I'm back from the national postal operator, which is renewing the belt axes and small lifts in its parcel sorting centres. The tender is for an AC servo motor with a holding brake, supplied with its 380 V three-phase drive: 5,000 sets a year.

**Duty.** 6 N m continuous at 3000 rpm, 18 N m in bursts, both ways. With the power off, 6 N m must stay held. A belt pulls 600 N across the middle of the shaft end, and up to 180 N pushes along it towards the motor. They want 15,000 hours from the bearings at full speed and belt pull.

**What it must fit.** The machines have a 95 H7 recess 6 mm deep and four M10 cap screws on a 130 mm circle, tightened from the motor's side. Pulleys take a 19 h6 shaft standing 55 mm out, with a 6 mm key and an M6 end screw. Existing cables stay: size 28 round plugs (4 and 15 pins), a 3-pin size 12 plug for the brake, and 25-way and 15-way D-subs at the drive. Their controllers send pulse and direction and count 2500 lines a turn. The cabinets supply 24 V and have M6 screws in pairs 30 mm apart.

**Room.** Motor: 125 mm wide, 330 mm behind the flange, 115 mm above the shaft's axis. Drive: 115 wide, 310 high and 230 deep. Both without plugs. The set may weigh 15 kg.

**Surroundings.** Paper dust, hosing down, air up to 40 °C. The motor needs IP65, and IP54 at the shaft. The drive sits in a closed cabinet. Site fitters must be able to change the brake or the position sensor without taking out the rotor.

**Money.** Lowest compliant price wins, so a set should leave our works for about 300 euros.

**Our side.** We are a motor works with needle winders and a machine shop. Our largest press gives 60 tonnes, and we have no hands to spare for windings inserted by hand.

The designer's answer:

**What the machine's bolts leave for a motor**

6 N m at 3000 rpm is 6 × 314.2 = 1,885 W. Before I size anything magnetic, the customer's flange sets the diameter. An M10 cap head has a radius of 8 mm and sits 65 mm from the axis, so the body behind the flange must stay within 57 mm there. I notch the corners of a 111 mm square to a 56 mm radius, all the way back, so that a long key reaches the screws. Using the full 125 mm width for a fatter, shorter stator would bury the screw heads. The 11 mm holes still have nearly 4 mm of metal to the flange's edge.

That leaves a stator of 100 mm with a 60 mm bore, and the torque has to come from length. The rotor is 58 mm over its magnets and the stack is 96 mm long. At 6 N m the air-gap shear is 6 / (π/2 × 0.058² × 0.096) = 11.8 kPa, and three times that in bursts.

**Winding and iron**

A distributed winding runs smoothly, but its overlapping coils are inserted largely by hand. I choose twelve teeth with one coil each, which the needle winders can do, and eight poles. The coils leave 2.6 mm between them for the needle. Afterwards a glass-filled PBT wedge closes each slot, and its web parts the two coils. Each coil has 46 turns of 0.85 mm wire. I estimate 1.67 N m per ampere, so 3.6 A continuous and 10.8 A in bursts, to be confirmed on the bench.

Twelve slots and eight poles cog 24 times a turn, every 15°. I split the magnets into two rows and offset them by half of that, 7.5°. A moulded cage between the rows sets the pitch and the offset, and a glass-fibre band goes round the outside. It leaves 0.75 mm to the bore.

Eight poles at 3000 rpm mean 200 Hz in the iron. Plain sheet steel is cheap, but electrical steel has about three times its resistivity and so a third of its eddy loss. 0.35 mm sheet would lose less again, at 274 sheets a motor and a higher price. The cost aim settles it: 192 sheets of 0.5 mm M400-50A. With slot punches that run 1.5 mm past the bore, the die cuts about 1.17 m a sheet, so 1,170 × 0.5 × 470 MPa is 28 t on the 60 t press. Half-sheared studs lock the sheets together in the die.

The pack is shrunk into the housing with 0.1 mm. Aluminium outgrows steel by 11.6 millionths per kelvin, so the grip is gone after 86 K, at about 106 °C. Epoxy on the seat therefore has to carry the torque when hot: 18 N m at 50 mm radius is 360 N over 300 cm², 0.012 MPa. A screw in a notch only clocks the pack.

**Shaft and bearings under belt pull**

The belt acts 31 mm in front of the flange face and the bearings sit at 13 and 152 mm behind it. The front one carries 600 × 183 / 139 = 790 N, about 800 N with the rotor's weight. A 6204, at 12.7 kN, lasts (12.7 / 0.8)³ = 4,000 million turns, or 22,000 h. A 6004, at about 9.5 kN, would give 9,300 h and miss the target. The shaft is C45, turned and ground. Bending at the front bearing is 26.4 N m on 20 mm, 34 MPa, or about 120 with 18 N m of twist and a threefold notch; C45 endures about 250, so it needs no better steel.

The front bearing is held between a shoulder and a retaining ring. The rear one floats, pressed forward by a wave washer of about 150 N.

**A brake that comes off the back**

One long housing would save a joint, but the rear bearing's shield would then lie deep in a bore with the brake on top of it. I cut two lengths, 147 and 67 mm, from one ribbed 6063 extrusion and put the shield between them. It has two M4 screws of its own, so it keeps holding the rotor when the four long M5 screws and the brake housing are off. The bought brake, on the cabinet's 24 V, is rated at 8 N m. The bought 2500-line encoder sits last, under its own cover.

Aluminium also decides the mass. The two housings hold about 620 cm³, or 1.7 kg; in grey iron they would be about 4.5 kg, and that would use up the set's whole 15 kg.

The front shield is gravity die cast in A356 because of its 12 mm flange. The rear shield, end plate, encoder cover and socket block are die cast in A380, which 5,000 a year pays for. Castings need draft and machining stock; bearing seats and spigots are turned. 1.5 mm O-rings seal the spigots with 23% squeeze, flat gaskets the flanged sockets and a lip seal the shaft. The lead hole, earth screw and clocking screw all lie inside the socket block's gasket, and the tie screws run outside the O-rings.

**A drive built on its heat sink**

A sheet-metal box with a bolted-on sink needs more parts and joints. I let one 6063 extrusion be the frame, the earth and the cooler. The semiconductors lie flat on it. The power board stands 15 mm off it and the control board another 28 mm, so everything fits beside the fins. An ABS cover closes the other sides. Its side openings need slides in the mould.

The inverter module loses 45 W. The fins have about 0.23 m², and in still air at 4 W/m²K that means a rise of 49 K, which from 40 °C puts 89 °C behind the electrolytic capacitors and shortens their life. A 60 mm fan goes into a pocket in the fins. The braking resistor's 80 W heats this sink too, in a closed cabinet: the temperature with the fan is still to be worked out.

Rectified 380 V is 537 V. The 400 V capacitors stand in series pairs, and an 80 ohm resistor takes the braking energy from 680 V. The burst current's crest is 10.8 × 1.41 = 15 A, against the module's 25 A. Stamped, joggled brackets hold the screw heads clear of the cabinet's wall.

**Putting it together**

The stator is wound, varnished and dropped into the hot housing. The rotor goes in from the front with its shield, then come rear shield, brake, brake housing, end plate and encoder. Phase leads rise through the housing to the power socket. The brake's and encoder's leads have a turn of slack and a plug. In the drive the semiconductors are screwed down through holes in the board and only then soldered. Two ribbons join the boards, and the display's has a loop so that the cover can be held aside.

**Check against the tender**

- Torque and speed: sized for 6 and 18 N m at 3000 rpm; to be tested, as is heating at 40 °C.
- Holding: met on the brake's rating, 8 N m against 6. It holds; it must not stop a running load. On a lift a power cut asks just that, so I won't release the motor until this brake is replaced by one rated for emergency stops from 3000 rpm under the lift's load. The model still has the holding brake.
- Bearings: met by calculation, 22,000 h against 15,000.
- Push of 180 N: carried, with a flaw. It beats the washer's 150 N, so the shaft can step back 0.1 mm onto the retaining ring. A shim must take up that play before release.
- Machine, pulley, plugs and cabinet screws: met on nominal sizes: pilot 95 × 5, screw circle 130, shaft 19, standing 55 out, key 6, thread M6, sockets 28 and 12, D-subs of 25 and 15 ways, slots 30 apart. Fits and pin order have yet to be set.
- Pulse and direction signals: to be tested with their controllers. The encoder gives the 2500 lines.
- Motor's room: met, at 111 wide, 293 long and 103 above the axis over the dust caps.
- Drive's room: met, at 103 wide over the fan's screws, 278 high and 208 deep.
- Mass: 12.3 kg estimated; to be weighed.
- IP65 and IP54: to be tested.
- Site repair: met, since the rotor stays in. Reaching the brake means removing the encoder, which must then be phased again with direct current through U and V.
- Cost: not costed; the 300 euros must be checked before we bid. The shared extrusion, 0.5 mm sheet, needle-wound coils, and bought brake and encoder serve it.

Two more points are open. The braking resistor's 80 W mean limits how often a heavy load can be stopped; lowering 6 N m at full speed returns up to 1.9 kW, so it must be sized to the lifts' cycle, which I have to ask for. Above 106 °C the stator relies on its epoxy, whose bond must be tested hot.

design.py (build123d, millimetres) builds the pieces and their assembly, and ends with product, the parts list, where each made piece names the folder of its shop programs. Its other words: bodies: what moves as one, the first standing still; joins: how the copies of a body hold; joints: a tree, each at 0 in the pose drawn; stops: copies that meet at the end of a range; cables: drawn only; order: each copy with the way it comes from, and how far; show: about six seconds of the product at work; stands: false if it is held, hung or bolted down; mounted: what a wall, door or bench holds; in_place: wound, tied or threaded where it sits; yearly: how many are made in a year; spec: the ratings, loads, sizes and flows of such a product; drives: what moves each axis; tools: tool points with their payload. Part 1 of 3:

FILE: design.py
"""AC servo motor 110ST-M06030 with holding brake (6 N m, 3000 rpm), beside its 380 V drive."""
from math import cos, dist, hypot, radians, sin, tan

from build123d import *


# ---- Motor. z runs back from the flange face, y is up.
FRAME, FLANGE_T, FLANGE_R = 111, 12, 8
PILOT_D, PILOT_H = 95, 5
MOUNT_PCD, MOUNT_D = 130, 11
DISH_D, BOSS_D, BOSS_H = 84, 60, 4
TIE_R, TIE_ANGLE, TIE_SINK_D, TIE_SINK = 56.5, 59, 10, 6.7
TIE_THREAD = 12
SHIELD_SINK_D, SHIELD_SINK, SHIELD_THREAD = 8, 4.5, 9  # the rear shield's own screws
DOWEL_D, DOWEL_L, DOWEL_HOLE, DOWEL_DEEP = 3, 20, 3.1, 14  # ISO 8752 pins clock the frame's rear joints
HOUSING_L, BRAKE_HOUSING_L, PLATE_T, CAN_L = 147, 67, 7, 53
NOTCH_AT, NOTCH_R = 36, 56
GROOVE_W, GROOVE_DEEP, GROOVE_FIRST, GROOVE_PITCH, GROOVES, TOP_GROOVES = 2.4, 2.5, 5, 4.5, 7, 3
NOTCH_GROOVES, NOTCH_GROOVE_DEEP = (47, 51), 0.8
REAR_AT = FLANGE_T + HOUSING_L
BRAKE_AT = REAR_AT + PLATE_T
END_AT = BRAKE_AT + BRAKE_HOUSING_L
CAN_AT = END_AT + PLATE_T
RAW_BORE = 98
SPIGOT_D, CAN_SPIGOT_D, SPIGOT_L, SPIGOT_PLAY, RECESS_L = 101, 78, 5, 0.04, 5.5
CORD, CORD_GROOVE_W, CORD_GROOVE_DEEP, CORD_AT = 1.5, 2, 1.15, 2.5
STOCK, FLANGE_STOCK, LEAD_IN = 0.5, 1.1, 0.5  # machining stock on castings, and chamfer of seats
BEARING_BORE, BEARING_D, BEARING_W, BEARING_SPLIT = 20, 47, 14, 28.6  # 6204
FRONT_BEARING_AT, REAR_BEARING_AT = 6, REAR_AT - BEARING_W
HUB_D, FRONT_HUB_END, REAR_HUB_L, SHOULDER_D = 55, 26, 15, 38
WEB_T, WEB_AT, RIM_D, RIB_T, RIB_H = 5, 3, 92, 4, 9
RING_GROOVE_D, RING_GROOVE_W, RING_T = 49.5, 1.85, 1.75  # DIN 472 for a 47 bore
WAVE_D, WAVE_BORE, WAVE_T, WAVES, WAVE_FREE, WAVE_ROOM = 46, 39, 0.5, 4, 3, 2
SEAL_D, SEAL_W, SEAL_SEAT = 42, 7, 3.5  # DIN 3760 seal 20 x 42 x 7
SHAFT_D, SHAFT_OUT, SHAFT_THREAD, CENTRE_LIP = 19, 55, 16, 0.3
SHOULDER_OUT = 1.5  # the shoulder stands before the pilot, so that a pulley drawn home runs clear
KEY_W, KEY_L, KEY_DEEP, KEY_AT, KEY_TURN = 6, 40, 3.5, -31, 60  # DIN 6885
STACK_AT = 36
SHEETS, SHEET_T = 192, 0.5
INTERLOCK_R, INTERLOCK_D, INTERLOCK_H, INTERLOCK_FIT, PEG_HOLE, PEG_L = 44, 2.5, 0.25, 0.02, 2.5, 2
STUD_POCKET = (3, 0.5)  # in the end insulator: diameter, depth
STACK_L = SHEETS * SHEET_T
STACK_END = STACK_AT + STACK_L
STATOR_D, STATOR_BORE, SHRINK_FIT = 100, 60, 0.1  # a bonded shrink fit: tight up to 106 C, and the epoxy holds beyond
LOCK_AT, LOCK_NOTCH_W, LOCK_NOTCH_DEEP = 126, 4.1, 3.2  # a screw clocks the stack, with its leads under the block
TEETH, TOOTH_W, SLOT_MOUTH, SLOT_TOP, SLOT_FLOOR = 12, 7.5, 3, 32, 44.25
LINER_T, LINER_R, LINER_LIP, INSULATOR_T, INSULATOR_D, INSULATOR_H = 0.5, 0.5, 1.8, 3, 95, 9
SLOT_CORNER, WEDGE_WEB, WEDGE_L, WEDGE_PLAY = 0.8, 1, 114, 0.1
COIL_FROM, COIL_TO, COIL_THIN, COIL_THICK = 33, 42.5, 3.25, 5.8  # leaves 2.6 between coils for the winding needle
POLES, CORE_D, MAGNET_T, MAGNET_EDGE, MAGNET_ARC, SKEW, BAND_T = 8, 48, 5, 1.8, 41, 7.5, 0.25
CAGE_D, CAGE_T, FINGER_W, FINGER_L, BOND_LINE = 53, 2, 1.55, 10, 0.04
MAGNET_L = (STACK_L - CAGE_T) / 2
CORE_BORE, CORE_FIT, COLLAR_D, COLLAR_L, ABUT_D = 26, 0.03, 29, 4, 25
BALANCE_D, BALANCE_T, BALANCE_PCD, BALANCE_HOLE, BALANCE_FIT = 56, 5, 42, 4, 0.06
BALANCE_BORE = CORE_BORE + CORE_FIT - BALANCE_FIT
BEARING_FIT, SLIP_FIT, KEY_FIT = 0.01, 0.02, 0.03
BRAKE_D, BRAKE_SHELL_L, BRAKE_PCD = 90, 28, 76
NECK_D, BRAKE_SEAT_D, BRAKE_HUB_AT, BRAKE_HUB_L = 18, 15, 192, 20
BRAKE_KEY_W, BRAKE_KEY_L, BRAKE_KEY_DEEP = 5, 14, 3  # DIN 6885
BRAKE_KEY_AT, CLIP_AT = BRAKE_HUB_AT + BRAKE_HUB_L / 2, BRAKE_HUB_AT + BRAKE_HUB_L
CLIP_GROOVE_D, CLIP_GROOVE_W = 14.3, 1.1  # DIN 471 for a 15 shaft
TAIL_D, TAIL_AT, STUB_D, STUB_AT, SHAFT_END, STUB_THREAD = 14, 216, 9, 242, 258, 10
ENCODER_D, ENCODER_L, ENCODER_PCD, HUB_FLOOR = 48, 33, 60, 4
ENCODER_TRIM = 16  # each way in its slots, which with three ways to fit it covers a whole pole pair
ENCODER_HEADER, BRAKE_PLUG_AT, BRAKE_L = (6, 17, 7), (-30, 0), 43
CAN_D, CAN_WALL, CAN_PAD, CAN_PAD_T, CAN_EDGE = 84, 3, 53, 5, 5
LUG_R, LUG_D, LUG_T, LUG_THREAD = 46.5, 9, 4, 7.2
POWER_SOCKET_AT, BRAKE_SOCKET_AT, ENCODER_SOCKET_AT = 137, 219, 271
BLOCK_W, BLOCK_H, BLOCK_WALL = 43, 22.5, 4
SOCKET_W, SOCKET_T, SOCKET_PITCH, SOCKET_D, SOCKET_H, SOCKET_HOLE = 40, 2.5, 32, 34, 18.5, 30  # YD28 receptacle
SOCKET_THREAD, SOCKET_TAIL, PIN_R = 5.6, 10, 7
GASKET_W, GASKET_T, GASKET_FITTED = 42, 1, 0.85
CAP_D, CAP_BORE, CAP_H, CAP_TOP, CAP_TAB, STRAP_W, STRAP_T = 38, 33.2, 17, 1.5, 30, 7, 1.2
CAP_OVER = 20.5
EYE_D, EYE_FITTED, TETHER_W = 8, 1, 3.4
LEAD_HOLE_D, LEAD_HOLE_AT, EARTH_AT, LUG_SHEET = 11, 145, (8, 131), 0.8
LABEL_W, LABEL_L, LABEL_T, LABEL_R, LABELS_AT = 30, 40, 0.2, 1.5, (77, 189)

# ---- Drive. x runs right from the cover's left edge, y back from its face, z up.
DRIVE_W, DRIVE_H, DRIVE_D, WALL, DRAFT = 72, 248, 194, 2.5, 0.5
NOSE_D, COVER_EDGE = 17.5, 8.5
BAY_W, BAY_L, BAY_DEEP, BAY_Z, STRIP_X = 34, 127, 9, 98, 14
TERMINALS, TERMINAL_PITCH, TERMINAL_X, TERMINAL_PIN_Y = 13, 9.5, 24.5, 25
PANEL_W, PANEL_H, PANEL_Z, PANEL_DEEP, OVERLAY_T = 62, 39, 221.5, 0.8, 0.5
WINDOW_W, WINDOW_H, WINDOW_R, WINDOW_Z = 41, 17, 0.6, 226.5
BUTTON_W, BUTTON_H, BUTTON_PITCH, BUTTON_Z, BUTTON_PLAY, BUTTON_TRAVEL = 8.6, 6.6, 10.4, 211.5, 0.25, 0.25
OVERLAY, WINDOW_HOLE = (PANEL_W - 0.6, PANEL_H - 0.6, 1.8), (WINDOW_W + 0.4, WINDOW_H + 0.4, WINDOW_R)  # width, height, corner
BUTTON_FLOAT, BUTTON_WALL, SWITCH_H = 0.5, 1.2, 5  # the flange stays off the wall, so that no scatter holds a switch down
BUTTON_HOLE = (BUTTON_W + 2 * BUTTON_PLAY, BUTTON_H + 2 * BUTTON_PLAY, 1.4)
DSUB_WINDOW_W, CN2_Z, CN3_Z, CN2_POSTS, CN3_POSTS = 14, 123, 69, 47.04, 33.32  # IEC 60807-3 shells B and A
VENT_W, VENT_L, VENT_FIRST, VENT_PITCH, VENTS, VENT_ROWS = 3.5, 30, 37, 8, 19, (25, 63, 180, 221)
PLAQUE_Y, PLAQUE_L, PLAQUE_Z, PLAQUE_H, PLAQUE_DEEP = 40, 142, 121, 62, 0.4
WIRING_LABEL, TYPE_LABEL, TYPE_LABEL_Z = (84, 58), (31, 5.5), 244.2
SINK_Y, SINK_L, FIN_TIP, BASE_X, SINK_FACE, BACK_T, BACK_END = 18, 243, -27, 9, 17, 4, 70.5
THIN_FINS, THICK_FINS = (38.5, 48, 79, 88.5, 107, 116, 125, 134), (29, 58, 69, 98)
THIN_FIN, THICK_FIN, FRONT_FIN, FIN_TAPER = 2, 3.6, 2.5, 0.4
SINK_Z = (DRIVE_H - SINK_L) / 2
FAN_W, FAN_T, FAN_HOLES, FAN_X, FAN_Y, FAN_Z, FAN_POCKET, GUARD_WIRE = 60, 15, 50, -9, 68, 118, (70, 62), 1.5
COVER_SCREW_X, TOP_SCREWS = 13, (33, 183)
BOTTOM_SCREWS, COVER_THREAD, SEAT_L, SEAT_RAMP = (63, 183), 8, 8, 15
MILLED_BAND = (28, 124)  # of the sink's inner face, under the power semiconductors
BRACKET_W, BRACKET_T, BRACKET_X, BRACKET_UP, BRACKET_STEP, BRACKET_OUT = 44, 2, 39, 17.5, 1.5, 9.3
BRACKET_SLOT, BRACKET_SLOT_L, BRACKET_PITCH, BRACKET_BEND, BRACKET_CORNER = 7, 9, 30, 1.6, 2  # an ISO 7045 M6 head at the slot's end lies clear of the bend
BRACKET_FOOT, BRACKET_SCREW, LAND_T = 15, 7, 7
BOARD_T, SPACER_L, POST_L = 1.6, 15, 28
POWER_X = SINK_FACE + SPACER_L
CONTROL_X = POWER_X + BOARD_T + POST_L
LEAD_TIP = SPACER_L + BOARD_T + 1
DSUB_X, DSUB_Y = CONTROL_X - 6.3, 1.5
DSUB_PITCH, DSUB_ROWS, BOARD_LOCK_AT, BOARD_LOCK_D = 2.77, 2.84, 9.4, 3.2
POWER_BOARD, CONTROL_BOARD = (20, 8, 180, 240), (4, 18, 102, 184)  # y, z to y, z
DISPLAY_BOARD, DISPLAY_Y = (5, 187, 67, 243), 10  # x, z to x, z
DISPLAY_SCREWS = [(x, z) for x in (10, 62) for z in (192, 238)]
POSTS = [(y, z) for y in (34, 97) for z in (24, 178)]
EDGE_SCREWS = [(34, 234)] + [(174, z) for z in (234, 131, 14)]  # the middle one at the rear steadies the bus capacitors and the plugs
MODULE_AT, MODULE_HOLES, RECTIFIERS_AT, CHOPPER_AT = (103, 100), 70, [(50, 215), (81, 215)], (53, 139)
MODULE_SCREWS = [(MODULE_AT[0], MODULE_AT[1] + side * MODULE_HOLES / 2) for side in (-1, 1)]
MODULE_T, RECTIFIER_T, CHOPPER_T, ACCESS_D = 8, 8, 5, 9
MODULE_ROW, MODULE_POWER_PINS = 18, [30 - 10 * k for k in range(7)]
MODULE_SIGNAL_PINS = [36.8 - 2.54 * k for k in (0, 1, 3, 4, 6, 7, 9, 10, 12, 13, 14, 16, 17, *range(19, 29))]
RECTIFIER_PINS, CHOPPER_PINS = [(u, v) for u in (-9, 9) for v in (-9, 9)], [(k * 5.45, -19) for k in (-1, 0, 1)]
CAPACITOR_D, CAPACITOR_H, TRANSFORMER_SIZE = 35, 30, (28, 32)  # 7 free over the cans' vents, and 9.5 to the outside
CAPACITOR_PINS, SENSOR_PINS, RESISTOR_PINS = [(0, -5), (0, 5)], [(7, -4.5), (-7, -4.5)], [(0, 3.96), (0, -3.96)]
FUSE_AT, FUSE_D, FUSE_L, FUSE_PINS = (101, 207), 10.3, 38, [(0, 17), (0, -17)]
HEAVY_HOLE, MODULE_HOLE, WIRE_HOLE, SIGNAL_HOLE = 2, 2.3, 1.4, 1.2  # for the power parts' leads
RELAY_SIZE, SENSOR_SIZE, DIGITS_SIZE = (12.7, 29, 15.7), (22, 15, 20), (37.5, 14, 7)
CAPACITORS_AT = [(y, z) for y in (126, 162) for z in (174, 210)]
TRANSFORMER_AT, RELAY_AT, SENSORS_AT = (140, 30), (84, 177), [(66, 107), (50, 84)]
RESISTOR_AT, RESISTOR_HOLES, RESISTOR_L = (161, 120), 140, 126
RESISTOR_SCREWS = [(RESISTOR_AT[0], RESISTOR_AT[1] + side * RESISTOR_HOLES / 2) for side in (-1, 1)]
GROMMET_AT, GROMMET_D, FAN_LEAD_AT, FAN_LEAD_D = (172, 208), 16, (84, 158), 11  # the leads' plugs pass
RESISTOR_WIRE, THIN_WIRE, LEADS_HIGH, LEADS_POTTED = 2, 1.2, 8, 10
RESISTOR_WAYS, CUTOUT_WAYS, FAN_WAYS = [(-3.5, -1), (3.5, -1)], [(-1.2, 3), (1.2, 3)], [(-1.2, 0), (1.2, 0)]  # in the grommets
SINK_EARTH_AT, THERMISTOR_AT = (37, 61), (140, 70)
RIBBON_AT, CONTROL_RIBBON_AT, CONTROL_PANEL_AT, PANEL_RIBBON_AT = (170, 108), (93, 108), (18, 168), (47, 197)
FAN_PLUG_AT, THERMISTOR_PLUG_AT, CUTOUT_PLUG_AT, RESISTOR_PLUG_AT = (173, 73), (173, 62), (173, 84), (172, 147)
WIDE_HEADER, NARROW_HEADER, LEAD_HEADER, RESISTOR_HEADER = (9, 33, 9), (9, 20.4, 9), (6, 7.5, 7), (8.5, 13, 9)
HEADER_FLOOR, PLUG_OUT = 2.5, 4
DRIVE_AT, DRIVE_TURN = (116, 34, BRACKET_UP - SINK_Z), 3

PITCH = {3: 0.5, 4: 0.7, 5: 0.8, 6: 1}
CLEAR = {3: 3.4, 4: 4.5, 5: 5.5}
SPRING_WASHER = {4: (7.6, 4.1, 0.9), 5: (9.2, 5.1, 1.2)}  # DIN 127 B, pressed flat: outside, bore, thickness
SMALL_WASHER = (6, 3.2, 0.5)  # ISO 7092, size 3
EARTH_WASHER = (8, 4.3, 0.5)  # DIN 6798 A
UP, DOWN = (Align.CENTER, Align.CENTER, Align.MIN), (Align.CENTER, Align.CENTER, Align.MAX)
CUT = Mode.SUBTRACT


def polar(r, angle):
    return r * cos(radians(angle)), r * sin(radians(angle))


def circle_of(r, count, first=0):
    return [polar(r, first + k * 360 / count) for k in range(count)]


def square_of(pitch, u=0, v=0):
    return [(u + a * pitch / 2, v + b * pitch / 2) for a in (-1, 1) for b in (-1, 1)]


def flare(y):
    """How far the drive cover's draft has widened it at depth y."""
    return y * tan(radians(DRAFT))


TIES, LUGS, MOUNTS = circle_of(TIE_R, 4, TIE_ANGLE), circle_of(LUG_R, 3, 30), circle_of(MOUNT_PCD / 2, 4, 45)
BRAKE_SCREWS, ENCODER_SCREWS = circle_of(BRAKE_PCD / 2, 3, 30), circle_of(ENCODER_PCD / 2, 3, 30)
SHIELD_SCREWS, DOWEL = circle_of(TIE_R, 2, 90 - TIE_ANGLE), polar(TIE_R, 180 - TIE_ANGLE)
INTERLOCKS, PEGS = circle_of(INTERLOCK_R, 4, 30), circle_of(INTERLOCK_R, 2)
BOARD_LOCKS = [(z + side * posts / 2, DSUB_Y + BOARD_LOCK_AT) for z, posts in ((CN2_Z, CN2_POSTS), (CN3_Z, CN3_POSTS)) for side in (-1, 1)]
BALANCE_HOLES = circle_of(BALANCE_PCD / 2, POLES)
FAN_SCREWS = square_of(FAN_HOLES, FAN_Y, FAN_Z)
BUTTONS_X = [DRIVE_W / 2 + (k - 1.5) * BUTTON_PITCH for k in range(4)]
TERMINALS_Z = [BAY_Z + ((TERMINALS - 1) / 2 - k) * TERMINAL_PITCH for k in range(TERMINALS)]
SINK_M3 = POSTS + EDGE_SCREWS + [CHOPPER_AT, THERMISTOR_AT]
SINK_M4 = MODULE_SCREWS + RECTIFIERS_AT + FAN_SCREWS + RESISTOR_SCREWS + [SINK_EARTH_AT]
ACCESS_HOLES = MODULE_SCREWS + RECTIFIERS_AT + [CHOPPER_AT]
BRACKET_SCREWS = [(BRACKET_X + side * BRACKET_PITCH / 2, z) for z in (SINK_Z + SINK_L - BRACKET_SCREW, SINK_Z + BRACKET_SCREW) for side in (-1, 1)]
HALF_SLOT = 180 / TEETH


# ---- Features that many pieces share

def outline(points, plane=Plane.XY):
    """A closed sketch through (u, v) or (u, v, corner radius)."""
    with BuildSketch(plane) as sketch:
        with BuildLine():
            Polyline(*[p[:2] for p in points], close=True)
        make_face()
        for radius in sorted({p[2] for p in points if len(p) == 3}):
            corners = sketch.vertices()
            fillet([min(corners, key=lambda v: dist((v.X, v.Y), p[:2])) for p in points if p[2:] == (radius,)], radius)
    return sketch.sketch


def turned(points, mode=Mode.ADD):
    """Revolves a half section of (r, z) about z."""
    revolve(outline(points, Plane.XZ), Axis.Z, mode=mode)


def disc(d, z0, z1, mode=Mode.ADD):
    with Locations((0, 0, z0)):
        Cylinder(d / 2, z1 - z0, align=UP, mode=mode)


def ring(d, bore, z0, z1, mode=Mode.ADD):
    turned([(bore / 2, z0), (d / 2, z0), (d / 2, z1), (bore / 2, z1)], mode)


def slab(x0, x1, y0, y1, z0, z1, mode=Mode.ADD):
    with Locations((x0, y0, z0)):
        Box(x1 - x0, y1 - y0, z1 - z0, align=Align.MIN, mode=mode)


def holes(points, d, z0, z1):
    with Locations(*points):
        disc(d, z0, z1, CUT)


def drilled(points, along, d, depth):
    with Locations(*[Plane(p, z_dir=along).location for p in points]):
        Cylinder(d / 2, depth, align=UP, mode=CUT)


def tap_drill_depth(d, depth):
    return depth + 2 * PITCH[d]


def tapped(points, along, d, depth):
    """Blind threads, each with the tap drill's hole and point below it."""
    core, deep = (d - PITCH[d]) / 2, tap_drill_depth(d, depth)
    with BuildPart(mode=Mode.PRIVATE) as hole:
        turned([(0, 0), (d / 2, 0), (d / 2, depth), (core, depth), (core, deep), (0, deep + 0.6 * core)])
    with Locations(*[Plane(p, z_dir=along).location for p in points]):
        add(hole.part, mode=CUT)


def pad(plane, w, h, length, radius=0, taper=0, at=((0, 0),), mode=Mode.ADD):
    """Rectangles on a plane, extruded with draft."""
    with BuildSketch(plane) as sketch:
        with Locations(*at):
            RectangleRounded(w, h, radius) if radius else Rectangle(w, h)
    extrude(sketch.sketch, length, taper=taper, mode=mode)


def level(z):
    return Plane.XY.offset(z)


# ---- Motor frame

def frame_section(grooved=False):
    """The square with its corners notched for the mounting bolts."""
    with BuildSketch() as section:
        Rectangle(FRAME, 2 * NOTCH_AT)
        Rectangle(2 * NOTCH_AT, FRAME)
        Circle(NOTCH_R)
        fillet([v for v in section.vertices() if abs(min(abs(v.X), abs(v.Y)) - NOTCH_AT) < 0.01], 1.2)
        Rectangle(FRAME, FRAME, mode=Mode.INTERSECT)
        if grooved:
            across = [side * (GROOVE_FIRST + k * GROOVE_PITCH) for k in range(GROOVES) for side in (-1, 1)]
            with Locations(*[(side * FRAME / 2, y) for side in (-1, 1) for y in across]):
                SlotOverall(2 * GROOVE_DEEP, GROOVE_W, mode=CUT)
            with Locations(*[(x, side * FRAME / 2) for side in (-1, 1) for x in across[-2 * TOP_GROOVES:]]):
                SlotOverall(2 * GROOVE_DEEP, GROOVE_W, rotation=90, mode=CUT)
            with PolarLocations(0, 4):
                with Locations(*[(u, side * (NOTCH_AT + 1 - NOTCH_GROOVE_DEEP)) for u in NOTCH_GROOVES for side in (-1, 1)]):
                    Circle(1, mode=CUT)
    return section.sketch


def turn_spigot(d, face, way):
    """Faces a plate at z = face and turns its spigot, with O-ring groove and lead-in."""
    r, tip = (d - SPIGOT_PLAY) / 2, face + way * SPIGOT_L
    turned([(FRAME, face), (r, face), (r, tip - way * LEAD_IN), (r - 2 * LEAD_IN, tip + way * LEAD_IN), (FRAME, tip + way * LEAD_IN)], CUT)
    middle = face + way * CORD_AT
    ring(d + 1, d - 2 * CORD_GROOVE_DEEP, middle - CORD_GROOVE_W / 2, middle + CORD_GROOVE_W / 2, CUT)


def bore_seat(d, mouth, floor):
    """A bored seat from z = mouth to its shoulder, with a lead-in."""
    way = 1 if floor > mouth else -1
    turned([(0, mouth), (d / 2 + LEAD_IN, mouth), (d / 2, mouth + way * LEAD_IN), (d / 2, floor), (0, floor)], CUT)


def cast_ribs(plane, count, first, height):
    with BuildSketch(plane) as ribs:
        with PolarLocations((HUB_D + RIM_D) / 4, count, first):
            Rectangle((RIM_D - HUB_D) / 2 + 3, RIB_T)
    extrude(ribs.sketch, height, taper=3)


def front_shield_casting():
    stock = FLANGE_STOCK
    pilot, spigot, hub, rim = PILOT_D / 2 + stock, SPIGOT_D / 2 + stock, HUB_D / 2, RIM_D / 2
    seal, seat, lip = SEAL_D / 2 - stock, BEARING_D / 2 - stock, SHOULDER_D / 2 - stock
    back, tip = FLANGE_T + stock, FLANGE_T + SPIGOT_L
    with BuildPart() as casting:
        pad(level(back).reverse(), FRAME, FRAME, back + stock, FLANGE_R, 1.5)
        disc(PILOT_D, -stock, back, CUT)
        turned([(pilot + 2, -stock), (pilot + 0.2, -stock, 1.5), (pilot, -PILOT_H), (DISH_D / 2, -PILOT_H, 1), (DISH_D / 2 - 1, 0, 1.5),
                (BOSS_D / 2 + 1, 0, 1.5), (BOSS_D / 2, -BOSS_H, 2), (seal, -BOSS_H), (seal - 0.35, SEAL_SEAT - stock, 1.5),
                (lip - 0.25, SEAL_SEAT - stock), (lip, FRONT_BEARING_AT + stock), (seat - 0.75, FRONT_BEARING_AT + stock, 1.5),
                (seat, FRONT_HUB_END), (hub, FRONT_HUB_END), (hub + 0.8, WEB_T, 1.5), (rim - 0.7, WEB_T, 1.5), (rim, tip), (spigot, tip),
                (spigot + 0.2, back, 1.5), (spigot + 2, back)])
        cast_ribs(level(WEB_T), 8, 0, RIB_H)
        with Locations(*[(x, y, -stock) for x, y in MOUNTS]):
            Cone(MOUNT_D / 2 - stock, MOUNT_D / 2 - stock - 0.7, back + stock, align=UP, mode=CUT)
    return casting.part


def make_front_shield():
    with BuildPart() as shield:
        add(front_shield_casting())
        r = PILOT_D / 2
        turned([(FRAME, 0), (r, 0), (r, LEAD_IN - PILOT_H), (r - 2 * LEAD_IN, -PILOT_H - LEAD_IN), (FRAME, -PILOT_H - LEAD_IN)], CUT)
        turn_spigot(SPIGOT_D, FLANGE_T, 1)
        bore_seat(SEAL_D, -BOSS_H, SEAL_SEAT)
        bore_seat(BEARING_D, FRONT_HUB_END, FRONT_BEARING_AT)
        disc(SHOULDER_D, 0, FLANGE_T, CUT)
        disc(RING_GROOVE_D, FRONT_BEARING_AT + BEARING_W, FRONT_BEARING_AT + BEARING_W + RING_GROOVE_W, CUT)
        holes(MOUNTS, MOUNT_D, 0, FLANGE_T)
        holes(TIES, CLEAR[5], 0, FLANGE_T)
        holes(TIES, TIE_SINK_D, 0, TIE_SINK)
    return shield.part


def make_stator_housing():
    top = FRAME / 2
    with BuildPart() as housing:
        extrude(frame_section(grooved=True), HOUSING_L)
        disc(RAW_BORE, 0, HOUSING_L, CUT)
        bore_seat(SPIGOT_D, 0, RECESS_L)
        bore_seat(STATOR_D, RECESS_L, STACK_END - FLANGE_T)
        bore_seat(SPIGOT_D, HOUSING_L, HOUSING_L - RECESS_L)
        tapped([(x, y, 0) for x, y in TIES], (0, 0, 1), 5, TIE_THREAD)
        tapped([(x, y, HOUSING_L) for x, y in TIES], (0, 0, -1), 5, TIE_THREAD)
        tapped([(x, y, HOUSING_L) for x, y in SHIELD_SCREWS], (0, 0, -1), 4, SHIELD_THREAD)
        holes([DOWEL], DOWEL_HOLE, HOUSING_L - DOWEL_DEEP, HOUSING_L)
        tapped([(x, top, z) for x, z in square_of(SOCKET_PITCH, 0, POWER_SOCKET_AT - FLANGE_T)], (0, -1, 0), 3, SOCKET_THREAD)
        drilled([(0, top, LEAD_HOLE_AT - FLANGE_T)], (0, -1, 0), LEAD_HOLE_D, 10)
        drilled([(EARTH_AT[0], top, EARTH_AT[1] - FLANGE_T), (0, top, LOCK_AT - FLANGE_T)], (0, -1, 0), 4, 10)
    return housing.part


def plate_casting():
    """The rim that the rear shield and the end plate share, parted at its front face."""
    with BuildPart() as plate:
        front = frame_section()
        loft([Pos(0, 0, -STOCK) * front, Pos(0, 0, PLATE_T + STOCK) * front.scale(0.993)])
        disc(RIM_D + 2, -STOCK, PLATE_T + STOCK, CUT)
    return plate.part


def rear_shield_casting():
    spigot, hub, rim, seat, lip = SPIGOT_D / 2 + STOCK, HUB_D / 2, RIM_D / 2, BEARING_D / 2 - 0.3, SHOULDER_D / 2 - STOCK
    back, tip, pilot = PLATE_T + STOCK, PLATE_T + SPIGOT_L, BRAKE_D / 2 - 0.3
    with BuildPart() as casting:
        add(plate_casting())
        turned([(spigot + 1, -STOCK), (spigot + 0.2, -STOCK, 0.6), (spigot, -SPIGOT_L), (rim, -SPIGOT_L), (rim - 0.5, WEB_AT, 1.5), (hub + 0.8, WEB_AT, 1.5),
                (hub, -REAR_HUB_L), (seat, -REAR_HUB_L), (seat - 0.7, WAVE_ROOM - STOCK, 0.6), (lip, WAVE_ROOM - STOCK), (lip - 0.45, back),
                (pilot - 0.4, back, 0.6), (pilot, tip), (spigot, tip), (spigot + 0.2, back, 0.6), (spigot + 1, back)])
        cast_ribs(level(WEB_AT).reverse(), 6, 0, 6)
        with Locations(*[(x, y, WEB_AT) for x, y in BRAKE_SCREWS]):
            Cone(4, 4.5, 6, align=DOWN)
    return casting.part


def make_rear_shield():
    with BuildPart() as shield:
        add(rear_shield_casting())
        turn_spigot(SPIGOT_D, 0, -1)
        turn_spigot(SPIGOT_D, PLATE_T, 1)
        bore_seat(BEARING_D, -REAR_HUB_L, WAVE_ROOM)
        bore_seat(BRAKE_D, PLATE_T + SPIGOT_L, PLATE_T)
        disc(SHOULDER_D, 0, PLATE_T, CUT)
        holes(TIES, CLEAR[5], 0, PLATE_T)
        holes(SHIELD_SCREWS, CLEAR[4], 0, PLATE_T)
        holes(SHIELD_SCREWS, SHIELD_SINK_D, PLATE_T - SHIELD_SINK, PLATE_T)
        holes([DOWEL], DOWEL_D, 0, PLATE_T)
        holes(BRAKE_SCREWS, 4, -SPIGOT_L, PLATE_T)
    return shield.part


def make_brake_housing():
    with BuildPart() as housing:
        extrude(frame_section(grooved=True), BRAKE_HOUSING_L)
        disc(RAW_BORE, 0, BRAKE_HOUSING_L, CUT)
        bore_seat(SPIGOT_D, 0, RECESS_L)
        bore_seat(SPIGOT_D, BRAKE_HOUSING_L, BRAKE_HOUSING_L - RECESS_L)
        holes(TIES, CLEAR[5], 0, BRAKE_HOUSING_L)
        for z in (0, BRAKE_HOUSING_L - DOWEL_DEEP):
            holes([DOWEL], DOWEL_HOLE, z, z + DOWEL_DEEP)
        drilled([(0, FRAME / 2, BRAKE_SOCKET_AT - BRAKE_AT)], (0, -1, 0), 12, 10)  # M12 x 1
    return housing.part


def end_plate_casting():
    spigot, small, rim = SPIGOT_D / 2 + STOCK, CAN_SPIGOT_D / 2 + STOCK, RIM_D / 2
    back, tip, passage = PLATE_T + STOCK, PLATE_T + SPIGOT_L, TAIL_D / 2 + 1
    with BuildPart() as casting:
        add(plate_casting())
        turned([(spigot + 1, -STOCK), (spigot + 0.2, -STOCK, 0.6), (spigot, -SPIGOT_L), (rim, -SPIGOT_L), (rim - 0.5, WEB_AT, 1.5), (passage + 0.4, WEB_AT),
                (passage, PLATE_T), (small - 4, PLATE_T, 0.8), (small - 3.6, tip), (small, tip), (small + 0.2, back, 0.6), (spigot + 1, back)])
        with Locations(*[(x, y, WEB_AT) for x, y in ENCODER_SCREWS]):
            Cone(3.2, 3.5, 3, align=DOWN)
        with Locations(*[(x, y, WEB_AT) for x, y in LUGS]):
            Cone(3, 3.5, 7, align=DOWN)
    return casting.part


def make_end_plate():
    with BuildPart() as plate:
        add(end_plate_casting())
        turn_spigot(SPIGOT_D, 0, -1)
        turn_spigot(CAN_SPIGOT_D, PLATE_T, 1)
        holes(TIES, CLEAR[5], 0, PLATE_T)
        holes([DOWEL], DOWEL_D, 0, PLATE_T)
        tapped([(x, y, PLATE_T) for x, y in LUGS], (0, 0, -1), 4, LUG_THREAD)
        holes(ENCODER_SCREWS, 3, 0, PLATE_T)
    return plate.part


def encoder_cover_room():
    inside, floor = CAN_SPIGOT_D / 2 - 0.3, CAN_L - CAN_WALL
    with BuildPart() as room:
        turned([(0, -STOCK), (inside, -STOCK), (inside - 1.2, floor, CAN_EDGE - CAN_WALL), (0, floor)])
    return room.part


def encoder_cover_casting():
    r = CAN_D / 2
    top = Plane((0, CAN_PAD, ENCODER_SOCKET_AT - CAN_AT), x_dir=(1, 0, 0), z_dir=(0, -1, 0))
    with BuildPart() as casting:
        turned([(0, -STOCK), (r + 0.3, -STOCK), (r - 0.8, CAN_L, CAN_EDGE), (0, CAN_L)])
        with BuildSketch(level(-STOCK)):
            with PolarLocations(LUG_R - LUG_D / 2, len(LUGS), 30):
                SlotOverall(2 * LUG_D, LUG_D)
        extrude(amount=LUG_T + STOCK, taper=2)
        with BuildPart():
            pad(top, GASKET_W, GASKET_W, CAN_PAD_T + 2, 3, -2.5)
            with Locations(top.location):
                Cone(65, SOCKET_HOLE / 2, CAN_PAD_T + 2, align=UP, mode=Mode.INTERSECT)
        with Locations(top.location):
            Cylinder(SOCKET_HOLE / 2 + CAN_WALL, 20, align=UP)
        add(encoder_cover_room(), mode=CUT)
        with Locations(top.location):
            Cone(SOCKET_HOLE / 2, SOCKET_HOLE / 2 - 0.8, 20, align=UP, mode=CUT)
    return casting.part


def make_encoder_cover():
    with BuildPart() as cover:
        add(encoder_cover_casting())
        disc(2 * FRAME, -STOCK, 0, CUT)
        bore_seat(CAN_SPIGOT_D, 0, RECESS_L)
        holes(LUGS, CLEAR[4], 0, LUG_T)
        drilled([(x, CAN_PAD, z) for x, z in square_of(SOCKET_PITCH, 0, ENCODER_SOCKET_AT - CAN_AT)], (0, -1, 0), 3, CAN_PAD_T + 2)
    return cover.part


def socket_block_casting():
    with BuildPart() as casting:
        pad(Plane.XY, BLOCK_W, BLOCK_W, BLOCK_H, 3.5, 1.2)
        fillet(casting.edges().group_by(Axis.Z)[-1], 0.8)
        flat, cut = BLOCK_W / 2 - BLOCK_WALL + 0.5, 8
        room = [(*tuple(Vector(flat, side * cut).rotate(Axis.Z, 90 * k))[:2], 4) for k in range(4) for side in (-1, 1)]
        extrude(outline(room), BLOCK_H, taper=2.1, mode=CUT)
        with GridLocations(SOCKET_PITCH, SOCKET_PITCH, 2, 2):
            Cone(2.7, 2, BLOCK_H - 5.5, align=UP, mode=CUT)
    return casting.part


def make_socket_block():
    with BuildPart() as block:
        add(socket_block_casting())
        holes(square_of(SOCKET_PITCH), CLEAR[3], 0, BLOCK_H)
    return block.part


def make_socket_gasket():
    with BuildPart() as gasket:
        pad(Plane.XY, GASKET_W, GASKET_W, GASKET_T, 3)
        disc(SOCKET_HOLE, 0, GASKET_T, CUT)
        holes(square_of(SOCKET_PITCH), CLEAR[3], 0, GASKET_T)
    return gasket.part


def make_dust_cap():
    """z = 0 is the socket's flange. The strap loops down to it, and runs along it to an eye under a rear screw."""
    top, r, eye = CAP_OVER, CAP_D / 2, (-SOCKET_PITCH / 2, -SOCKET_PITCH / 2)
    with BuildPart() as cap:
        disc(CAP_D, top - CAP_H, top)
        disc(CAP_D + 1, top - STRAP_T, top)
        slab(-r - TETHER_W / 2, -r + TETHER_W / 2, eye[1], STRAP_W / 2, 0, STRAP_T)
        with Locations(eye):
            disc(EYE_D, 0, STRAP_T)
        holes([eye], CLEAR[3], 0, STRAP_T)
        with BuildSketch(level(top - STRAP_T)):
            with Locations((CAP_TAB / 2, 0)):
                SlotOverall(CAP_TAB, STRAP_W)
        extrude(amount=STRAP_T)
        with BuildSketch(Plane.XZ):
            with Locations((-r, top / 2)):
                Circle(top / 2)
                Circle(top / 2 - STRAP_T, mode=CUT)
                Rectangle(top, top, align=(Align.MIN, Align.CENTER), mode=CUT)
        extrude(amount=STRAP_W / 2, both=True)
        ring(CAP_D - 8, CAP_D - 10.5, top, top + 0.4)
        disc(CAP_BORE, top - CAP_H, SOCKET_H - SOCKET_T, CUT)
        disc(CAP_BORE - 2, top - CAP_H, top - CAP_TOP, CUT)  # the step stops on the barrel
    return cap.part


def label(w, h):
    with BuildPart() as foil:
        pad(Plane.XY, w, h, LABEL_T, LABEL_R)
    return foil.part


def make_rating_label():
    return label(LABEL_W, LABEL_L)


# ---- Stator and rotor

def slot_half_width(u, inset=0):
    """Half the width of a slot at u from the axis, between its parallel-sided teeth."""
    return u * tan(radians(HALF_SLOT)) - (TOOTH_W / 2 + inset) / cos(radians(HALF_SLOT))


def under_tip(v, inset=0):
    """How far from the axis the slanted underside of a tooth's tip lies, at v from the slot's middle."""
    slope = 1 / (slot_half_width(SLOT_TOP) - SLOT_MOUTH / 2)
    return SLOT_TOP - 1 + (v - SLOT_MOUTH / 2) * slope + inset * hypot(1, slope)


def tip_corner(inset):
    """Where that underside meets the tooth's flank."""
    slope = under_tip(1) - under_tip(0)
    u = under_tip(slot_half_width(0, inset), inset) / (1 - slope * tan(radians(HALF_SLOT)))
    return u, slot_half_width(u, inset)


def lip_end():
    """The inner corner of the liner's square-cut edge."""
    slope = under_tip(1) - under_tip(0)
    v = LINER_LIP - LINER_T * slope / hypot(1, slope)
    return under_tip(v, LINER_T), v


def slot_points():
    half = [(STATOR_BORE / 2 - 1.5, SLOT_MOUTH / 2, 0.3), (SLOT_TOP - 1, SLOT_MOUTH / 2, 0.3), (SLOT_TOP, slot_half_width(SLOT_TOP), SLOT_CORNER),
            (SLOT_FLOOR, slot_half_width(SLOT_FLOOR), LINER_R + LINER_T)]
    return [(u, -v, r) for u, v, r in half] + half[::-1]


def slotted_disc(d, bore):
    with BuildSketch() as sheet:
        Circle(d / 2)
        Circle(bore / 2, mode=CUT)
        slot = outline(slot_points())
        with PolarLocations(0, TEETH, HALF_SLOT):
            add(slot, mode=CUT)
    return sheet.sketch


def make_lamination():
    """Four half-sheared studs lock each sheet into the next."""
    with BuildPart() as lamination:
        extrude(slotted_disc(STATOR_D + SHRINK_FIT, STATOR_BORE), SHEET_T)
        pad(Plane.XY, LOCK_NOTCH_W, 2 * LOCK_NOTCH_DEEP, SHEET_T, 0.5, at=[(0, STATOR_D / 2)], mode=CUT)
        holes(PEGS, PEG_HOLE, 0, SHEET_T)
        with Locations(*INTERLOCKS):
            disc(INTERLOCK_D, SHEET_T, SHEET_T + INTERLOCK_H)
        holes(INTERLOCKS, INTERLOCK_D - INTERLOCK_FIT, 0, INTERLOCK_H)
    return lamination.part


def make_end_insulator():
    with BuildPart() as insulator:
        extrude(slotted_disc(INSULATOR_D, STATOR_BORE), INSULATOR_T)
        r = INSULATOR_D / 2
        turned([(r - 1.8, INSULATOR_T), (r, INSULATOR_T), (r - 0.15, INSULATOR_H), (r - 1.65, INSULATOR_H)])
        with BuildSketch(level(INSULATOR_T)):
            with PolarLocations(SLOT_TOP - 0.5, TEETH):
                Rectangle(1.7, TOOTH_W - 0.4)
        extrude(amount=INSULATOR_H - INSULATOR_T, taper=1)
        with Locations(*PEGS):
            Cone(PEG_HOLE / 2 - 0.2, PEG_HOLE / 2 - 0.05, PEG_L, align=DOWN)
        holes(INTERLOCKS, STUD_POCKET[0], 0, STUD_POCKET[1])
    return insulator.part


def liner_section():
    """A polyester channel that lies on the slot's floor and flanks and under the teeth's tips."""
    outer = [(under_tip(LINER_LIP), LINER_LIP), (*tip_corner(0), SLOT_CORNER), (SLOT_FLOOR, slot_half_width(SLOT_FLOOR), LINER_R + LINER_T)]
    inner = [lip_end(), (*tip_corner(LINER_T), SLOT_CORNER - LINER_T),
             (SLOT_FLOOR - LINER_T, slot_half_width(SLOT_FLOOR - LINER_T, LINER_T), LINER_R)]
    half = outer[::-1] + inner
    return outline(half + [(u, -v, *r) for u, v, *r in half[::-1]])


def make_slot_liner():
    with BuildPart() as liner:
        extrude(liner_section(), STACK_L + 2 * INSULATOR_T, dir=(0, 0, 1))
    return liner.part


def wedge_section():
    """Its head laps the liner's lips and shuts the slot; its web parts the two phases, out to their end turns."""
    edge, back, web = tip_corner(LINER_T)[1] - 2 * WEDGE_PLAY, COIL_FROM - WEDGE_PLAY, WEDGE_WEB / 2
    half = [lip_end(), (under_tip(edge, LINER_T), edge), (back, edge), (back, web, 0.5), (SLOT_FLOOR - LINER_T - WEDGE_PLAY, web)]
    return outline(half + [(u, -v, *r) for u, v, *r in half[::-1]])


def make_slot_wedge():
    with BuildPart() as wedge:
        extrude(wedge_section(), WEDGE_L / 2, both=True)
    return wedge.part


def make_coil():
    """46 turns of 0.85 wire round the tooth that lies along x."""
    w, h = TOOTH_W + 2 * LINER_T, STACK_L + 2 * INSULATOR_T
    with BuildPart() as coil:
        for r, build in ((COIL_FROM, COIL_THIN), (COIL_TO, COIL_THICK)):
            with BuildSketch(Plane.YZ.offset(r)):
                RectangleRounded(w + 2 * build, h + 2 * build, build + 1)
        loft()
        pad(Plane.YZ, w, h, STATOR_D, mode=CUT)
    return coil.part


def shaft_steps():
    """Each diameter of the shaft with the z at which it starts, from the output end."""
    collar = STACK_END + BALANCE_T
    return [(SHAFT_D, -SHAFT_OUT), (BEARING_BORE + BEARING_FIT, -PILOT_H - SHOULDER_OUT), (ABUT_D, FRONT_BEARING_AT + BEARING_W),
            (CORE_BORE + CORE_FIT, STACK_AT - BALANCE_T - 1), (COLLAR_D, collar), (ABUT_D, collar + COLLAR_L),
            (BEARING_BORE + BEARING_FIT, REAR_BEARING_AT), (NECK_D, REAR_AT + 1), (BRAKE_SEAT_D - SLIP_FIT, BRAKE_HUB_AT),
            (TAIL_D, TAIL_AT), (STUB_D - SLIP_FIT, STUB_AT)]


def shaft_profile(steps):
    """The half section over those steps, with a lead-in on each outer corner."""
    points, before = [], 0
    for d, z in [*steps, (0, SHAFT_END)]:
        r, c = d / 2, LEAD_IN if abs(d / 2 - before) > 1 else 0.3
        points += [(before, z), (r - c, z), (r, z + c)] if r > before else [(before, z - c), (before - c, z), (r, z)]
        before = r
    return points


def keyways():
    """Width, length, middle, and distance of the floor from the axis."""
    return [(KEY_W - KEY_FIT, KEY_L, KEY_AT, SHAFT_D / 2 - KEY_DEEP), (BRAKE_KEY_W - KEY_FIT, BRAKE_KEY_L, BRAKE_KEY_AT, BRAKE_SEAT_D / 2 - BRAKE_KEY_DEEP)]


def keyway_floor(z, floor):
    return Plane((0, -floor, z), x_dir=(0, 0, 1), z_dir=(0, -1, 0))


def make_shaft():
    with BuildPart() as shaft:
        turned(shaft_profile(shaft_steps()))
        ring(NECK_D, CLIP_GROOVE_D, CLIP_AT, CLIP_AT + CLIP_GROOVE_W, CUT)
        for w, length, z, floor in keyways():
            with BuildSketch(keyway_floor(z, floor)):
                SlotOverall(length, w)
            extrude(amount=w, mode=CUT)
        for end, way, size, depth in ((-SHAFT_OUT, 1, 6, SHAFT_THREAD), (SHAFT_END, -1, 4, STUB_THREAD)):
            centre = size / 2 + CENTRE_LIP
            tapped([(0, 0, end)], (0, 0, way), size, depth)
            turned([(0, end), (centre, end), (0, end + way * centre)], CUT)
    return shaft.part


def sleeve(d, bore, length):
    with BuildPart() as part:
        r = bore / 2
        turned([(r + LEAD_IN, 0), (d / 2 - 0.3, 0), (d / 2, 0.3), (d / 2, length - 0.3), (d / 2 - 0.3, length), (r + LEAD_IN, length), (r, length - LEAD_IN), (r, LEAD_IN)])
    return part.part


def make_rotor_core():
    return sleeve(CORE_D - 2 * BOND_LINE, CORE_BORE, STACK_L)


def make_balance_ring():
    with BuildPart() as balance:
        add(sleeve(BALANCE_D, BALANCE_BORE, BALANCE_T))
        holes(BALANCE_HOLES, BALANCE_HOLE, 0, BALANCE_T)  # take the balancing putty
    return balance.part


def make_magnet():
    r, half = CORE_D / 2, MAGNET_ARC / 2
    with BuildPart() as magnet:
        with BuildSketch():
            with BuildLine():
                seat = ThreePointArc(polar(r, -half), (r, 0), polar(r, half))
                crown = ThreePointArc(polar(r + MAGNET_EDGE, -half), (r + MAGNET_T, 0), polar(r + MAGNET_EDGE, half))
                Line(seat @ 0, crown @ 0)
                Line(seat @ 1, crown @ 1)
            make_face()
        extrude(amount=MAGNET_L)
    return magnet.part


def make_magnet_cage():
    """A ring between the two rows of magnets, whose fingers set their pitch and skew."""
    with BuildPart() as cage:
        ring(CAGE_D, CORE_D, 0, CAGE_T)
        for z, length, skew in ((0, -FINGER_L, 0), (CAGE_T, FINGER_L, SKEW)):
            with BuildSketch(level(z)):
                with PolarLocations((CORE_D + MAGNET_EDGE) / 2 + BOND_LINE, POLES, 180 / POLES + skew):
                    Rectangle(MAGNET_EDGE, FINGER_W)
            extrude(amount=length, taper=0.6)
    return cage.part


def make_magnet_band():
    with BuildPart() as band:
        ring(CORE_D + 2 * (MAGNET_T + BAND_T), CORE_D + 2 * MAGNET_T, 0, STACK_L)
    return band.part


# ---- Standard parts and bought units of the motor

def make_outer_ring():
    with BuildPart() as outer:
        ring(BEARING_D, BEARING_SPLIT + 0.6, 0, BEARING_W)
        with Locations((0, 0, BEARING_W / 2)):
            Torus(BEARING_SPLIT / 2 + 3, 4)  # the row of balls
    return outer.part


def make_inner_ring():
    with BuildPart() as inner:
        ring(BEARING_SPLIT, BEARING_BORE, 0, BEARING_W)
        with Locations((0, 0, BEARING_W / 2)):
            Torus(BEARING_SPLIT / 2 + 3, 4.04, mode=CUT)
    return inner.part


def cap_screw(d, length):
    head, key = {4: (7, 3), 5: (8.5, 4)}[d]
    with BuildPart() as screw:
        turned([(0, -length), (0.38 * d, -length), (d / 2, 0.12 * d - length), (d / 2, 0), (head / 2, 0), (head / 2, 0.9 * d), (0.45 * head, d), (0, d)])
        with BuildSketch(level(d)):
            RegularPolygon(key / 2, 6, major_radius=False)
        extrude(amount=-0.55 * d, mode=CUT)
    return screw.part


def pan_screw(d, length):
    head, high = {2.9: (5.5, 2.4), 3: (5.6, 2.4), 4: (8, 3.1)}[d]
    tip = [(0.3, -length), (d / 2, 2.3 - length)] if d == 2.9 else [(0.38 * d, -length), (d / 2, 0.12 * d - length)]
    with BuildPart() as screw:
        turned([(0, -length), *tip, (d / 2, 0), (head / 2, 0), (head / 2, 0.45 * high), (0.3 * head, high), (0, high)])
        with Locations((0, 0, high)):
            Box(0.5 * head, 0.7, 1.3, align=DOWN, mode=CUT)
            Box(0.7, 0.5 * head, 1.3, align=DOWN, mode=CUT)
    return screw.part


def washer(d, bore, t):
    with BuildPart() as part:
        ring(d, bore, 0, t)
    return part.part

def make_spring_pin():
    r = DOWEL_D / 2 + 0.02
    with BuildPart() as pin:
        turned([(0.9, 0), (r - 0.3, 0), (r, 0.7), (r, DOWEL_L - 0.7), (r - 0.3, DOWEL_L), (0.9, DOWEL_L)])
        slab(0, DOWEL_D, -0.1, 0.1, 0, DOWEL_L, CUT)
    return pin.part


def parallel_key(w, length):
    with BuildPart() as key:
        with BuildSketch():
            SlotOverall(length, w)
        extrude(amount=w)
    return key.part


def o_ring(seat):
    with BuildPart() as cord:
        Torus((seat - CORD) / 2, CORD / 2)
    return cord.part


def circlip(d, bore, t, gap):
    with BuildPart() as clip:
        ring(d, bore, 0, t)
        slab(-gap / 2, gap / 2, 0, d, 0, t, CUT)
        holes([polar((d + bore) / 4, 90 + side * 20) for side in (-1, 1)], 1.2, 0, t)
    return clip.part


def make_wave_washer():
    """Drawn 0.1 into the bearing and the shield that it presses apart."""
    r, swing = (WAVE_D + WAVE_BORE) / 4, (WAVE_ROOM - WAVE_T) / 2 + 0.1
    with BuildPart() as wave:
        for phase in range(0, 361, 30):
            with BuildSketch(Plane.XZ.rotated((0, 0, phase / WAVES))):
                with Locations((r, WAVE_ROOM / 2 + swing * sin(radians(phase)))):
                    Rectangle((WAVE_D - WAVE_BORE) / 2, WAVE_T)
        loft()
    with BuildPart() as washer:
        with PolarLocations(0, WAVES):
            add(wave.part)
    return washer.part


def make_lip_seal():
    r, lip = SEAL_D / 2 + 0.05, BEARING_BORE / 2 - 0.2
    with BuildPart() as seal:
        turned([(r, 0), (r, SEAL_W), (r - 2, SEAL_W), (r - 2, 2.4), (lip + 3, 2.4), (lip + 3, 6), (lip + 1, 6), (lip, 5), (lip + 1, 2.5),
                (lip + 0.4, 0), (lip + 3, 0), (lip + 4, 0.8), (r - 4, 0.8), (r - 3, 0)])
    return seal.part


BRAKE_PLUG = Pos(*BRAKE_PLUG_AT, BRAKE_L)
ENCODER_PLUG = Plane((0, ENCODER_D / 2 + 2.5, ENCODER_L - ENCODER_HEADER[1] / 2 - 2), x_dir=(0, -1, 0), z_dir=(-1, 0, 0)).location


def make_brake_field():
    """Coil shell, sprung armature, and the counter plate on its three spacers, with the coil's keyed socket."""
    plate, socket = BRAKE_SHELL_L + 5, header(*LEAD_HEADER)
    with BuildPart() as brake:
        ring(BRAKE_D - 0.05, 32, 0, BRAKE_SHELL_L)
        ring(BRAKE_D - 2, 36, BRAKE_SHELL_L + 0.3, plate)
        ring(BRAKE_D - 2, 40, plate + 6, BRAKE_L)
        holes(BRAKE_SCREWS, 13, BRAKE_SHELL_L, BRAKE_L)
        with Locations(BRAKE_PLUG):
            add(socket)
        with Locations(*circle_of(BRAKE_PCD / 2 + 1, 3, 90)):
            disc(7, BRAKE_SHELL_L, plate + 6)
        holes(BRAKE_SCREWS, CLEAR[4], 0, BRAKE_SHELL_L)
    return brake.part


def make_brake_disc():
    """Keyed hub with the friction disc."""
    start = BRAKE_AT + BRAKE_SHELL_L + 5 - BRAKE_HUB_AT
    with BuildPart() as rotor:
        ring(28, BRAKE_SEAT_D, 0, BRAKE_HUB_L)
        ring(66, 28, start + 0.05, start + 5.95)
        slab(-BRAKE_KEY_W / 2, BRAKE_KEY_W / 2, -BRAKE_SEAT_D / 2 - 2.3, 0, 0, BRAKE_HUB_L, CUT)
    return rotor.part


def make_encoder_body():
    """Case on its three-armed spring plate, with arc slots for phasing and a keyed socket on top."""
    socket = header(*ENCODER_HEADER)
    arcs = [CenterArc((0, 0), ENCODER_PCD / 2, 30 + 120 * k - ENCODER_TRIM, 2 * ENCODER_TRIM) for k in range(3)]
    with BuildPart() as body:
        turned([(12, 0), (16, 0), (16, 4), (ENCODER_D / 2, 4), (ENCODER_D / 2, ENCODER_L, 2), (TAIL_D / 2 + 0.03, ENCODER_L), (TAIL_D / 2 + 0.03, 4), (12, 4)])
        with BuildSketch():
            with PolarLocations(ENCODER_PCD / 2 - 8, 3, 30):
                RectangleRounded(16, 9, 2)
            for arc in arcs:
                SlotArc(arc.edge(), 8)
                SlotArc(arc.edge(), CLEAR[3], mode=CUT)
        extrude(amount=0.5)
        with Locations(ENCODER_PLUG):
            add(socket)
    return body.part


def make_encoder_hub():
    with BuildPart() as hub:
        ring(TAIL_D, CLEAR[4], 0, SHAFT_END - STUB_AT + HUB_FLOOR)
        disc(STUB_D, 0, SHAFT_END - STUB_AT + 0.3, CUT)
    return hub.part


POWER_PINS = circle_of(PIN_R, 4)
SIGNAL_PINS = circle_of(9.5, 10) + circle_of(4.5, 5)


def flange_socket(pins, pin_d):
    with BuildPart() as socket:
        pad(Plane.XY, SOCKET_W, SOCKET_W, SOCKET_T, 3)
        turned([(0, -6), (13.5, -6), (13.5, 0), (SOCKET_D / 2, 0), (SOCKET_D / 2, SOCKET_H - 0.7), (SOCKET_D / 2 - 0.7, SOCKET_H), (14, SOCKET_H), (14, 7), (0, 7)])
        slab(-1.2, 1.2, 12.5, 15, 7, SOCKET_H - 1)  # keys the plug
        with Locations(*pins):
            disc(pin_d, -SOCKET_TAIL, SOCKET_H - 4)
        holes(square_of(SOCKET_PITCH), CLEAR[3], 0, SOCKET_T)
    return socket.part


def make_brake_socket():
    with BuildPart() as socket:
        turned([(0, -6), (6, -6), (6, 0), (7.5, 0), (7.5, 2), (6.8, 2), (6.8, 12), (5.5, 12), (5.5, 3), (0, 3)])
        with GridLocations(16, 0, 2, 1):
            Box(2, 8, 2, align=UP, mode=CUT)  # spanner flats
        with Locations((-2.5, 0), (2.5, 0), (0, 2.5)):
            disc(1.2, -8, 9)
    return socket.part


def make_earth_lug():
    with BuildPart() as lug:
        disc(8, 0, LUG_SHEET)
        slab(0, 6, -1.8, 1.8, 0, LUG_SHEET)
        slab(6, 11, -1.8, 1.8, 0, 3.6)
        disc(4.3, 0, LUG_SHEET, CUT)
    return lug.part


# ---- Drive: made pieces

def front_plane(y):
    """Looks at the drive's face from the front: u is x, v is z, and the normal points forward."""
    return Plane.XZ.offset(-y)


def side_plane():
    """The cover's right face with its draft: u runs back, v is z."""
    return Plane((DRIVE_W, 0, 0), x_dir=(flare(1), 1, 0), z_dir=(1, -flare(1), 0))


def sink_section(stock=0):
    back = DRIVE_D - BACK_T
    points = [(SINK_FACE, SINK_Y, 0.5), (FIN_TIP, SINK_Y, 0.9), (FIN_TIP, SINK_Y + FRONT_FIN, 0.9), (BASE_X, SINK_Y + FRONT_FIN + FIN_TAPER, 0.8)]
    for y in sorted(THIN_FINS + THICK_FINS):
        half = (THICK_FIN if y in THICK_FINS else THIN_FIN) / 2
        points += [(BASE_X, y - half - FIN_TAPER, 0.8), (FIN_TIP, y - half, 0.9), (FIN_TIP, y + half, 0.9), (BASE_X, y + half + FIN_TAPER, 0.8)]
    land = BRACKET_X + BRACKET_W / 2
    points += [(BASE_X, back, 1), (FIN_TIP, back, 0.9), (FIN_TIP, DRIVE_D, 0.9), (BACK_END, DRIVE_D, 0.5), (BACK_END, back, 0.5),
               (land + 3, back, 1), (land, DRIVE_D - LAND_T, 1), (SINK_FACE, DRIVE_D - LAND_T, 1)]
    if stock:
        near, far = MILLED_BAND
        points += [(SINK_FACE, far), (SINK_FACE + stock, far - 1), (SINK_FACE + stock, near + 1), (SINK_FACE, near)]
    return outline(points[::-1], level(SINK_Z))


def make_heat_sink():
    with BuildPart() as sink:
        extrude(sink_section(), SINK_L, dir=(0, 0, 1))
        pad(Plane.YZ.offset(FAN_X), *FAN_POCKET, FIN_TIP - FAN_X, at=[(FAN_Y, FAN_Z)], mode=CUT)
        for d, points in ((3, SINK_M3), (4, SINK_M4), (GROMMET_D, [GROMMET_AT]), (FAN_LEAD_D, [FAN_LEAD_AT])):
            drilled([(SINK_FACE, y, z) for y, z in points], (-1, 0, 0), d, SINK_FACE - BASE_X + 2)
        drilled([(x, DRIVE_D, z) for x, z in BRACKET_SCREWS], (0, -1, 0), 4, LAND_T)
        tapped([(COVER_SCREW_X, y, SINK_Z + SINK_L) for y in TOP_SCREWS], (0, 0, -1), 3, COVER_THREAD)
        tapped([(COVER_SCREW_X, y, SINK_Z) for y in BOTTOM_SCREWS], (0, 0, 1), 3, COVER_THREAD)
    return sink.part


def make_bracket():
    """A joggled strip. y = 0 lies on the sink's back, z = 0 at the sink's end."""
    t, out, step, r = BRACKET_T, BRACKET_OUT, BRACKET_STEP, BRACKET_BEND
    with BuildPart() as bracket:
        side = [(0, -BRACKET_FOOT), (t, -BRACKET_FOOT), (t, step, r), (out, step, r + t), (out, BRACKET_UP), (out - t, BRACKET_UP), (out - t, step + t, r), (0, step + t, r + t)]
        extrude(outline(side, Plane.YZ), BRACKET_W / 2, both=True)
        corners = bracket.edges().filter_by(Axis.Y).group_by(Axis.Z)
        fillet(corners[0] + corners[-1], BRACKET_CORNER)
        with BuildSketch(Plane.XZ):
            with GridLocations(BRACKET_PITCH, 0, 2, 1):
                with Locations((0, BRACKET_UP)):
                    SlotOverall(2 * BRACKET_SLOT_L, BRACKET_SLOT, rotation=90)
                with Locations((0, -BRACKET_SCREW)):
                    Circle(CLEAR[4] / 2)
        extrude(amount=-out, mode=CUT)
    return bracket.part


def cover_body(inset, edge=0):
    """The cover's drafted box, inset from its outside, with all but its rear edges rounded."""
    with BuildPart() as body:
        for y in (inset, DRIVE_D):
            with BuildSketch(front_plane(y)):
                with Locations((DRIVE_W / 2, DRIVE_H / 2)):
                    Rectangle(DRIVE_W + 2 * (flare(y) - inset), DRIVE_H + 2 * (flare(y) - inset))
        loft(ruled=True)
        if edge:
            fillet(body.edges() - body.edges().group_by(Axis.Y)[-1], edge)
    return body.part


def inward(y, x, z):
    """A plane at depth y whose normal points into the drive."""
    return Plane((x, y, z), x_dir=(1, 0, 0), z_dir=(0, 1, 0))
